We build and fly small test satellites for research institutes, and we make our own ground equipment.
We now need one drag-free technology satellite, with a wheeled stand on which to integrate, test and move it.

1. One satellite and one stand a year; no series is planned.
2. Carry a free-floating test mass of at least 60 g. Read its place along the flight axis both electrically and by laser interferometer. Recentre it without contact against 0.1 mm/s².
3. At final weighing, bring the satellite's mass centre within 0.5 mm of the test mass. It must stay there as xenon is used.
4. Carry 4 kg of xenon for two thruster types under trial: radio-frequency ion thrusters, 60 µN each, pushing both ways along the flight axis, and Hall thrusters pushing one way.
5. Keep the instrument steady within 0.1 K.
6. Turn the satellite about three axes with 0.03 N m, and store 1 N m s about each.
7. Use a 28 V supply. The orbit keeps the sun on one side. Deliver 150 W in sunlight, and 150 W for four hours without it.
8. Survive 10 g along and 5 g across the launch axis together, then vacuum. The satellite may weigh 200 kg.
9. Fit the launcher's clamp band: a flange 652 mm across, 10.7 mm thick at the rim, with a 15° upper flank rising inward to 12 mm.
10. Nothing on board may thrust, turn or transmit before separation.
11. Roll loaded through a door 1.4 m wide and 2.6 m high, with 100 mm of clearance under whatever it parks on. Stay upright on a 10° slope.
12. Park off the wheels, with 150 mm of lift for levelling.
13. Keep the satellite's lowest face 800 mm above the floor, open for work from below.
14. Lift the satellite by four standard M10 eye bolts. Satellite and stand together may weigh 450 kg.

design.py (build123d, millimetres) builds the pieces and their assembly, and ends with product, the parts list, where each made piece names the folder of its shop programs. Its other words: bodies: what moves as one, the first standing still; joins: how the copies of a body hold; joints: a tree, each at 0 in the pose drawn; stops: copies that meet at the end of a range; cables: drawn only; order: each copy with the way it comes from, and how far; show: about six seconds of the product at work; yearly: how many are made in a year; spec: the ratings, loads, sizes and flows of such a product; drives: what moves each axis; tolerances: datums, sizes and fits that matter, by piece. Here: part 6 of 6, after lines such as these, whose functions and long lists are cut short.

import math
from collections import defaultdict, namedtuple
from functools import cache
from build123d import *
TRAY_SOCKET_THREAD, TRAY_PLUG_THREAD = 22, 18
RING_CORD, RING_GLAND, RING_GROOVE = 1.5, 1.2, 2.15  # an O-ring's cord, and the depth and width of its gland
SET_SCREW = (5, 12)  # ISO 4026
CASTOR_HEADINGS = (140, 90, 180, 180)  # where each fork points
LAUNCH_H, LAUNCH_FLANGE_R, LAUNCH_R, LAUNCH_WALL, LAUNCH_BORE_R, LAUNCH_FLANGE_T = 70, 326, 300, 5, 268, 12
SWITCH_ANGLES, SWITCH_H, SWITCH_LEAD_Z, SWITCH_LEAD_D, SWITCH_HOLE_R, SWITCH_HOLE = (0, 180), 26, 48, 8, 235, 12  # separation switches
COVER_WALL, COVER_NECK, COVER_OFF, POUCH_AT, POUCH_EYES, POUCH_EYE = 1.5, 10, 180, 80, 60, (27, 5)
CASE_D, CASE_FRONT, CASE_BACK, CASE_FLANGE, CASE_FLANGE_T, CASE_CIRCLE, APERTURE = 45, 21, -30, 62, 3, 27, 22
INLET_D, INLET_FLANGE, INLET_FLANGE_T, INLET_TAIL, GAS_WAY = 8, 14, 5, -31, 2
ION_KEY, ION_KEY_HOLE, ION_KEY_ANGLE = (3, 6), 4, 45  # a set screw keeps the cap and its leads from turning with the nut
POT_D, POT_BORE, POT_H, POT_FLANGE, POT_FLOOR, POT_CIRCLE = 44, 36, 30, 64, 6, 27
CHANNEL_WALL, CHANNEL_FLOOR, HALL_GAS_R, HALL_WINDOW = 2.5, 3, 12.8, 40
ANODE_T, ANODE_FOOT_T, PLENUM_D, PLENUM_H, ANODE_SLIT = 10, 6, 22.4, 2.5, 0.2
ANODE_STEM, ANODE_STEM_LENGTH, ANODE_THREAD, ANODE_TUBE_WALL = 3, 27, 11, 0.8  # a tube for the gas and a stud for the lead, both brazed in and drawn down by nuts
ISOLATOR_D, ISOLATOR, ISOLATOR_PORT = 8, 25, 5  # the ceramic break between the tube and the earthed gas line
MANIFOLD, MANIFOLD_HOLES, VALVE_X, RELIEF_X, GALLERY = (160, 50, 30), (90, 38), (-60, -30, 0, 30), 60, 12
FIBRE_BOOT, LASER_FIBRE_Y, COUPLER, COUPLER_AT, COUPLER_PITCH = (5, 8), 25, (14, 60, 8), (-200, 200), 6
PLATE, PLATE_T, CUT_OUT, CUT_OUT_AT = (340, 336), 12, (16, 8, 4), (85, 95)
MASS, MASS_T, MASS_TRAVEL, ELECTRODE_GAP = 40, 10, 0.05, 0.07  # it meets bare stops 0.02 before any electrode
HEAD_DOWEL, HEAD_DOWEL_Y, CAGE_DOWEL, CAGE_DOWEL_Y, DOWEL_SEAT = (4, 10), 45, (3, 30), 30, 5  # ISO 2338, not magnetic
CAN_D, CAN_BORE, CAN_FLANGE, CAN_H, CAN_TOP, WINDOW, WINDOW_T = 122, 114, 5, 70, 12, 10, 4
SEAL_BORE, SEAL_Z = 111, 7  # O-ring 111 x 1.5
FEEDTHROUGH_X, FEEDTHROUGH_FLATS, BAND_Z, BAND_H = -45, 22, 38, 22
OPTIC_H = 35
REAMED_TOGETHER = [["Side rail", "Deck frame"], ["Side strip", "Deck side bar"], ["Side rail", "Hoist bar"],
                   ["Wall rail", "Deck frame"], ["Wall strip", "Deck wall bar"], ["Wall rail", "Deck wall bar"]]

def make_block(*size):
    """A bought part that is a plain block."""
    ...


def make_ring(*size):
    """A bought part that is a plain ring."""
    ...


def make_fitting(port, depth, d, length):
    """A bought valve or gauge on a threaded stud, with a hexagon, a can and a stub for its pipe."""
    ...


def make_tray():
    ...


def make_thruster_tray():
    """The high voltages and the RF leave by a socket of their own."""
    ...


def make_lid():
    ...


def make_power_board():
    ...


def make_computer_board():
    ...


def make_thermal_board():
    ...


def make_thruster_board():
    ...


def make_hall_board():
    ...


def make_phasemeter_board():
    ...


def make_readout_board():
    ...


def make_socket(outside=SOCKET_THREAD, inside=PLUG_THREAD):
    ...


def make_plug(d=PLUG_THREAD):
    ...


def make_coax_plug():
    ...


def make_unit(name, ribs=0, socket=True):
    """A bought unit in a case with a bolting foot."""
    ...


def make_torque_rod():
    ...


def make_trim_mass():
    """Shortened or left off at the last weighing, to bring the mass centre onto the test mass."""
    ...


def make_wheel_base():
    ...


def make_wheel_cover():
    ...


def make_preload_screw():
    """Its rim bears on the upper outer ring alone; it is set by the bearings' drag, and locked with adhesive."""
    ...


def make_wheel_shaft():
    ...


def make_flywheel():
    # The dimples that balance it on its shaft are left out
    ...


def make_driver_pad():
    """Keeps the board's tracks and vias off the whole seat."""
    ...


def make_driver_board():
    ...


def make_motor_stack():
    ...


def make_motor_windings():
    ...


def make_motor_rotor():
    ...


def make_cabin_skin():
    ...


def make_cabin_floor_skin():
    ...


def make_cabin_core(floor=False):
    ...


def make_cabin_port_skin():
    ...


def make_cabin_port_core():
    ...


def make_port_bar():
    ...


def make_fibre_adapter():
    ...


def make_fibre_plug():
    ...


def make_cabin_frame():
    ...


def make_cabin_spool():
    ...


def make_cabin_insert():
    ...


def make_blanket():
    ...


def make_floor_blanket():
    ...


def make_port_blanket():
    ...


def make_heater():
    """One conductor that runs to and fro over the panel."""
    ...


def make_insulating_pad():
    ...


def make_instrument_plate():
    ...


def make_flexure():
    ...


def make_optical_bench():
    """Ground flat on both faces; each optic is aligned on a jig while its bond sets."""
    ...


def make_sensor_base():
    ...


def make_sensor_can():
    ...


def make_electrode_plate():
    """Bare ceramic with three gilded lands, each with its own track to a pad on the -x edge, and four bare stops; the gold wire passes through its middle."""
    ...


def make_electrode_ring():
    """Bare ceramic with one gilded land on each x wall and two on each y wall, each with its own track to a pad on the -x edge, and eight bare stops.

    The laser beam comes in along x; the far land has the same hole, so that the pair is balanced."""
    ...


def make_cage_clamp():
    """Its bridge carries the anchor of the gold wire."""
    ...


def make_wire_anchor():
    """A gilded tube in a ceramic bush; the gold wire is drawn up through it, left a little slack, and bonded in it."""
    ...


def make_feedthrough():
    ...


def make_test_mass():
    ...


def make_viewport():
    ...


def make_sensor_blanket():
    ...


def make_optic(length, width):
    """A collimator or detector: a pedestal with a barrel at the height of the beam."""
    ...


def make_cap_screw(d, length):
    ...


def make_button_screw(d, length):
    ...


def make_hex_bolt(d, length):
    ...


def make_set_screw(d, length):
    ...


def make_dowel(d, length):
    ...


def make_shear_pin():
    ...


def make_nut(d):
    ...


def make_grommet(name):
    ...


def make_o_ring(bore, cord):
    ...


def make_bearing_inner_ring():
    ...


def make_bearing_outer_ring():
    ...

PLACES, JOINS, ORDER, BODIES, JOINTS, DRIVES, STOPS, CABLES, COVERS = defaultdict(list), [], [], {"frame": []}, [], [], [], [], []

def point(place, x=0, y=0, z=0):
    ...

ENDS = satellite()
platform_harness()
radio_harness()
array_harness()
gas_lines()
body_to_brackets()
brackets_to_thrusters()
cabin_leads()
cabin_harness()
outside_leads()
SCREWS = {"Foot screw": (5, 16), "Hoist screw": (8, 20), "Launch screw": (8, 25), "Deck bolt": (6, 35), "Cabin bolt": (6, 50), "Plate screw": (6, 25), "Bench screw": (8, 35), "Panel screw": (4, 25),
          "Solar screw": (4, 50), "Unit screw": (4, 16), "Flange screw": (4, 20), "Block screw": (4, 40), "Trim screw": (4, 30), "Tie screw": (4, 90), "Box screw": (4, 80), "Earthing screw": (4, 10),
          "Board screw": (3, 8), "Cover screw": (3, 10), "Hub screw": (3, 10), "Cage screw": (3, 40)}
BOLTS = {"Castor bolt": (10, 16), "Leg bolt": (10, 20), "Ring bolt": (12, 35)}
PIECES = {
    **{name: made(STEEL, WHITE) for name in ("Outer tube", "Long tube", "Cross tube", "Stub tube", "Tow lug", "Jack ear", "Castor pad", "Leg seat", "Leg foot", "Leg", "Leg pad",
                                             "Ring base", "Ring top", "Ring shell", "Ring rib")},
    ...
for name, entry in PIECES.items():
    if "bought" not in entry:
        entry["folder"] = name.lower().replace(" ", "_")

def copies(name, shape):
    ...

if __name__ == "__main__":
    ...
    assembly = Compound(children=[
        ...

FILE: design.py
        *copies("Tray", make_tray()),  # Tray
        *copies("Thruster tray", make_thruster_tray()),  # Thruster tray
        *copies("Lid", make_lid()),  # Lid
        *copies("Power board", make_power_board()),  # Power board
        *copies("Computer board", make_computer_board()),  # Computer board
        *copies("Thermal board", make_thermal_board()),  # Thermal board
        *copies("Thruster board", make_thruster_board()),  # Thruster board
        *copies("Hall board", make_hall_board()),  # Hall board
        *copies("Readout board", make_readout_board()),  # Readout board
        *copies("Phasemeter board", make_phasemeter_board()),  # Phasemeter board
        *copies("Driver board", make_driver_board()),  # Driver board
        *copies("Tray socket", make_socket(TRAY_SOCKET_THREAD, TRAY_PLUG_THREAD)),  # Tray socket
        *copies("Tray plug", make_plug(TRAY_PLUG_THREAD)),  # Tray plug
        *copies("Thruster socket", make_socket(TRAY_SOCKET_THREAD, TRAY_PLUG_THREAD)),  # Thruster socket
        *copies("Thruster plug", make_plug(TRAY_PLUG_THREAD)),  # Thruster plug
        *copies("Power socket", make_socket()),  # Power socket
        *copies("Power plug", make_plug()),  # Power plug
        *copies("Coax plug", make_coax_plug()),  # Coax plug
        *copies("Socket", make_socket()),  # Socket
        *copies("Feedthrough", make_feedthrough()),  # Feedthrough
        *copies("Plug", make_plug()),  # Plug
        *copies("Arming plug", make_plug()),  # Arming plug
        *copies("Separation switch", make_fitting(8, LAUNCH_FLANGE_T, 12, SWITCH_H)),  # Separation switch
        *copies("Battery", make_unit("Battery", ribs=6)),  # Battery
        *copies("Laser", make_unit("Laser")),  # Laser
        *copies("Gyro", make_unit("Gyro")),  # Gyro
        *copies("Transponder", make_unit("Transponder", ribs=3)),  # Transponder
        *copies("Navigation receiver", make_unit("Navigation receiver")),  # Navigation receiver
        *copies("UHF radio", make_unit("UHF radio")),  # UHF radio
        *copies("Hybrid", make_unit("Hybrid", socket=False)),  # Hybrid
        *copies("Modulator", make_unit("Modulator")),  # Modulator
        *copies("Offset modulator", make_unit("Modulator")),  # Offset modulator
        *copies("Fibre coupler", make_block(*COUPLER)),  # Fibre coupler
        *copies("Junction block", make_unit("Junction block", socket=False)),  # Junction block
        *copies("Harness grommet", make_grommet("Harness grommet")),  # Harness grommet
        *copies("Pipe grommet", make_grommet("Pipe grommet")),  # Pipe grommet
        *copies("Switch grommet", make_grommet("Switch grommet")),  # Switch grommet
        *copies("Array grommet", make_grommet("Array grommet")),  # Array grommet
        *copies("Coax grommet", make_grommet("Coax grommet")),  # Coax grommet
        *copies("Pod grommet", make_grommet("Pod grommet")),  # Pod grommet
        *copies("Hall grommet", make_grommet("Hall grommet")),  # Hall grommet
        *copies("Ring grommet", make_grommet("Ring grommet")),  # Ring grommet
        *copies("Wheel grommet", make_grommet("Wheel grommet")),  # Wheel grommet
        *copies("Top grommet", make_grommet("Top grommet")),  # Top grommet
        *copies("Cabin grommet", make_grommet("Cabin grommet")),  # Cabin grommet
        *copies("Torque rod", make_torque_rod()),  # Torque rod
        *copies("Trim mass", make_trim_mass()),  # Trim mass
        *copies("Wheel base", make_wheel_base()),  # Wheel base
        *copies("Wheel cover", make_wheel_cover()),  # Wheel cover
        *copies("Preload screw", make_preload_screw()),  # Preload screw
        *copies("Driver pad", make_driver_pad()),  # Driver pad
        *copies("Wheel shaft", make_wheel_shaft()),  # Wheel shaft
        *copies("Flywheel", make_flywheel()),  # Flywheel
        *copies("Motor stack", make_motor_stack()),  # Motor stack
        *copies("Motor windings", make_motor_windings()),  # Motor windings
        *copies("Motor rotor", make_motor_rotor()),  # Motor rotor
        *copies("Bearing inner ring", make_bearing_inner_ring()),  # Bearing inner ring
        *copies("Bearing outer ring", make_bearing_outer_ring()),  # Bearing outer ring
        *copies("Cabin skin", make_cabin_skin()),  # Cabin skin
        *copies("Cabin floor skin", make_cabin_floor_skin()),  # Cabin floor skin
        *copies("Cabin port skin", make_cabin_port_skin()),  # Cabin port skin
        *copies("Cabin core", make_cabin_core()),  # Cabin core
        *copies("Cabin floor core", make_cabin_core(floor=True)),  # Cabin floor core
        *copies("Cabin port core", make_cabin_port_core()),  # Cabin port core
        *copies("Port bar", make_port_bar()),  # Port bar
        *copies("Fibre adapter", make_fibre_adapter()),  # Fibre adapter
        *copies("Fibre plug", make_fibre_plug()),  # Fibre plug
        *copies("Cabin frame", make_cabin_frame()),  # Cabin frame
        *copies("Cabin spool", make_cabin_spool()),  # Cabin spool
        *copies("Cabin insert", make_cabin_insert()),  # Cabin insert
        *copies("Blanket", make_blanket()),  # Blanket
        *copies("Floor blanket", make_floor_blanket()),  # Floor blanket
        *copies("Port blanket", make_port_blanket()),  # Port blanket
        *copies("Sensor blanket", make_sensor_blanket()),  # Sensor blanket
        *copies("Heater", make_heater()),  # Heater
        *copies("Thermal cut-out", make_block(*CUT_OUT)),  # Thermal cut-out
        *copies("Sensor heater", make_ring(CAN_D + 0.9, CAN_D + 0.1, BAND_H)),  # Sensor heater
        *copies("Thermistor", make_block(8, 5, 1.5)),  # Thermistor
        *copies("Insulating pad", make_insulating_pad()),  # Insulating pad
        *copies("Instrument plate", make_instrument_plate()),  # Instrument plate
        *copies("Flexure", make_flexure()),  # Flexure
        *copies("Optical bench", make_optical_bench()),  # Optical bench
        *copies("Sensor base", make_sensor_base()),  # Sensor base
        *copies("Sensor can", make_sensor_can()),  # Sensor can
        *copies("Sensor seal", make_o_ring(SEAL_BORE, RING_CORD)),  # Sensor seal
        *copies("Electrode plate", make_electrode_plate()),  # Electrode plate
        *copies("Electrode ring", make_electrode_ring()),  # Electrode ring
        *copies("Cage clamp", make_cage_clamp()),  # Cage clamp
        *copies("Wire anchor", make_wire_anchor()),  # Wire anchor
        *copies("Test mass", make_test_mass()),  # Test mass
        *copies("Viewport", make_viewport()),  # Viewport
        *copies("Ion pump", make_fitting(GALLERY, CAN_TOP, 36, 56)),  # Ion pump
        *copies("Splitter cube", make_block(20, 20, OPTIC_H)),  # Splitter cube
        *copies("Quarter-wave plate", make_block(3, 20, OPTIC_H)),  # Quarter-wave plate
        *copies("Wave plate", make_block(3, 20, OPTIC_H)),  # Wave plate
        *copies("Reference mirror", make_block(7, 20, OPTIC_H)),  # Reference mirror
        *copies("Collimator", make_optic(28, 16)),  # Collimator
        *copies("Photodetector", make_optic(16, 18)),  # Photodetector
        *copies("Foot screw", make_cap_screw(*SCREWS["Foot screw"])),  # Foot screw
        *copies("Hoist screw", make_cap_screw(*SCREWS["Hoist screw"])),  # Hoist screw
        *copies("Launch screw", make_cap_screw(*SCREWS["Launch screw"])),  # Launch screw
        *copies("Deck bolt", make_cap_screw(*SCREWS["Deck bolt"])),  # Deck bolt
        *copies("Cabin bolt", make_cap_screw(*SCREWS["Cabin bolt"])),  # Cabin bolt
        *copies("Plate screw", make_cap_screw(*SCREWS["Plate screw"])),  # Plate screw
        *copies("Bench screw", make_cap_screw(*SCREWS["Bench screw"])),  # Bench screw
        *copies("Panel screw", make_cap_screw(*SCREWS["Panel screw"])),  # Panel screw
        *copies("Solar screw", make_cap_screw(*SCREWS["Solar screw"])),  # Solar screw
        *copies("Unit screw", make_cap_screw(*SCREWS["Unit screw"])),  # Unit screw
        *copies("Flange screw", make_cap_screw(*SCREWS["Flange screw"])),  # Flange screw
        *copies("Block screw", make_cap_screw(*SCREWS["Block screw"])),  # Block screw
        *copies("Trim screw", make_cap_screw(*SCREWS["Trim screw"])),  # Trim screw
        *copies("Tie screw", make_cap_screw(*SCREWS["Tie screw"])),  # Tie screw
        *copies("Box screw", make_cap_screw(*SCREWS["Box screw"])),  # Box screw
        *copies("Earthing screw", make_cap_screw(*SCREWS["Earthing screw"])),  # Earthing screw
        *copies("Board screw", make_cap_screw(*SCREWS["Board screw"])),  # Board screw
        *copies("Cover screw", make_cap_screw(*SCREWS["Cover screw"])),  # Cover screw
        *copies("Hub screw", make_cap_screw(*SCREWS["Hub screw"])),  # Hub screw
        *copies("Cage screw", make_cap_screw(*SCREWS["Cage screw"])),  # Cage screw
        *copies("Castor bolt", make_hex_bolt(*BOLTS["Castor bolt"])),  # Castor bolt
        *copies("Leg bolt", make_hex_bolt(*BOLTS["Leg bolt"])),  # Leg bolt
        *copies("Ring bolt", make_hex_bolt(*BOLTS["Ring bolt"])),  # Ring bolt
        *copies("Anode nut", make_nut(ANODE_STEM)),  # Anode nut
        *copies("Box nut", make_nut(4)),  # Box nut
        *copies("Shear pin", make_shear_pin()),  # Shear pin
        *copies("Cabin screw", make_button_screw(4, 20)),  # Cabin screw
        *copies("Keeper screw", make_set_screw(*SET_SCREW)),  # Keeper screw
        *copies("Guard screw", make_set_screw(*SET_SCREW)),  # Guard screw
        *copies("Key screw", make_set_screw(*ION_KEY)),  # Key screw
        *copies("Head dowel", make_dowel(*HEAD_DOWEL)),  # Head dowel
        *copies("Cage dowel", make_dowel(*CAGE_DOWEL)),  # Cage dowel
    ])

JACKS, FEET = ([f"{kind} {k}" for k in range(1, 5)] for kind in ("jack", "foot"))
WHEELS = [drive["joint"] for drive in DRIVES if "wheel" in drive["joint"]]
HEATED = {f"{name}-{k}": 30 for name in ("Heater", "Sensor heater", "Tank heater") for k in range(1, len(PLACES[name]) + 1)}
# Xenon passes each manifold from its regulator to the farthest valve, and each ion thruster from its valve to its grids
FLOWS = [{"of": "xenon gas", "bar": 2, "in": point(block, MANIFOLD[0] / 2 - GALLERY - 2, 0, MANIFOLD[2] / 2), "out": point(block, VALVE_X[0], 0, MANIFOLD[2] - 10), "bore": 4} for block in PLACES["Manifold"]]
FLOWS += [{"of": "xenon gas", "bar": 0.001, "in": point(case, z=INLET_TAIL + 8), "out": point(case, z=CASE_FRONT - 1), "bore": 1} for case in PLACES["Ion case"]]
FLOWS += [{"of": "xenon gas", "bar": 0.001, "in": point(isolator, z=ISOLATOR_PORT - ISOLATOR + 2), "out": point(pot, 0, -HALL_GAS_R, POT_H - 2), "bore": ANODE_SLIT}
          for pot, isolator in zip(PLACES["Hall pot"], PLACES["Gas isolator"])]
product = {
    "name": "Drag-free technology satellite on its integration stand",
    "yearly": 1,
    "pieces": PIECES,
    "bodies": BODIES,
    "joins": JOINS,
    "tolerances": {"together": REAMED_TOGETHER},
    "joints": JOINTS,
    "stops": STOPS,
    "drives": DRIVES,
    # Rails. Array: 18 to 20 cells in series, 43 V at the knee, 6.4 A, by its plug on the top deck and the red trunk to both power boards' charge switches,
    # which are closed unless a comparator finds the battery at 29.3 V; so the array starts a flat battery without any controller.
    # Either board takes the whole 6.4 A, on 3 mm tracks, through its switch (0.6 W) and an ideal diode (0.2 W).
    # Battery: 28 V 30 Ah, fused at 15 A, by a 16 A plug and 23 A ways of the lowest junction block to four 5 A contacts and a 10 A fuse on each power board.
    # Bus: 28 V 8 A, in eight switched lines fused at 3 A, by the red trunk and the three junction blocks to every unit; the white trunk carries two CAN buses.
    # 5 V 1 A and 3.3 V 0.3 A are made on each board.
    # Wheel motors and their Hall sensors: a driver board in each wheel, 28 V 1.5 A peak, by the lead through the cover; no brakes.
    # The roll wheel and two torque rods are on the Hall side, and reach the trunks by plugs at its front edge.
    # Torque rods, cabin and sensor heaters, thermistors: thermal board, by the trunks, two plugs on the cabin and its junction block; the cut-out lies in the heaters' feed.
    # Tank and battery heaters: on the bus, behind their own thermostats and thermal fuses.
    # Ion thrusters (RF, +2000 V 1 mA, -300 V) and neutralizers (-800 V 5 mA): two thruster boards, which measure each voltage and current and the RF power.
    # There each ion thruster has a half bridge on 28 V for its 6 W at 2 MHz, a switch for its flow valve and one for its ignition valve.
    # Hall thrusters (200 V 100 mA for 120 ug/s, that is 88 mA; cathode heaters 5 V 1 A): two Hall boards, which measure voltage and current.
    # Each of these four boards reaches its pair of thrusters by one red loom between high-voltage plugs, and its valves by the middle junction block;
    # the RF and the cathodes' heating leave the board by connectors of their own behind the high-voltage socket.
    # Test mass: two readout boards in the cabin, each with 28 V and CAN from the cabin's junction block and three of the six electrode pairs, 0 to 22 V, by the feedthrough;
    # the first sends its clock to the second, and its carrier to the anchor of the gold wire.
    # Trackers, gyro, sun sensors, pressure sensors, latch valve, receiver, radios, lasers: power from the bus, data to the computer board.
    # Its twelve analogue inputs take the sun sensors (4 and 2), both pressure sensors and the battery's thermistor; three are spare.
    # Modulators and ion pump have their own drivers, on the bus.
    # Antennas: coaxial leads with SMA plugs, from the stalks to the transponders and the receiver, and from the whips' feeds through two hybrids to the UHF radio.
    # Stop circuit: the arming plug and both separation switches lie in series with the gate of the power boards' main switch,
    # so that any of them cuts every drive; the gas valves shut without power. On the stand the switches are open, and the test socket bridges them.
    # A drawn lead holds all the cores of its unit, the gas pipes are among the cables, and lacing and tie mounts inside are left out
    "cables": CABLES,
    # The decks stand on props until the x panels are on, the tanks are filled last through the back wall, and every screw and stud goes in with locking adhesive
    "order": ORDER,
    "show": [
        {"move": {name: COVER_OFF for name in COVERS}, "seconds": 1},
        {"move": {**{wheel: 1440 for wheel in WHEELS}, "test mass": MASS_TRAVEL}, "seconds": 2, "steady": True},
        {"move": {**{name: 720 for name in JACKS}, **{name: -720 for name in FEET}}, "seconds": 1.5},
        {"move": {f"swivel {k}": 180 - course for k, course in enumerate(CASTOR_HEADINGS, 1)}, "seconds": 1},
    ],
    "spec": {"grams": 408000, "volts": 28, "hot": HEATED, "flows": FLOWS, "mates": [["Hoist bar-1", "M10"], ["Hoist bar-2", "M10"]]},
}
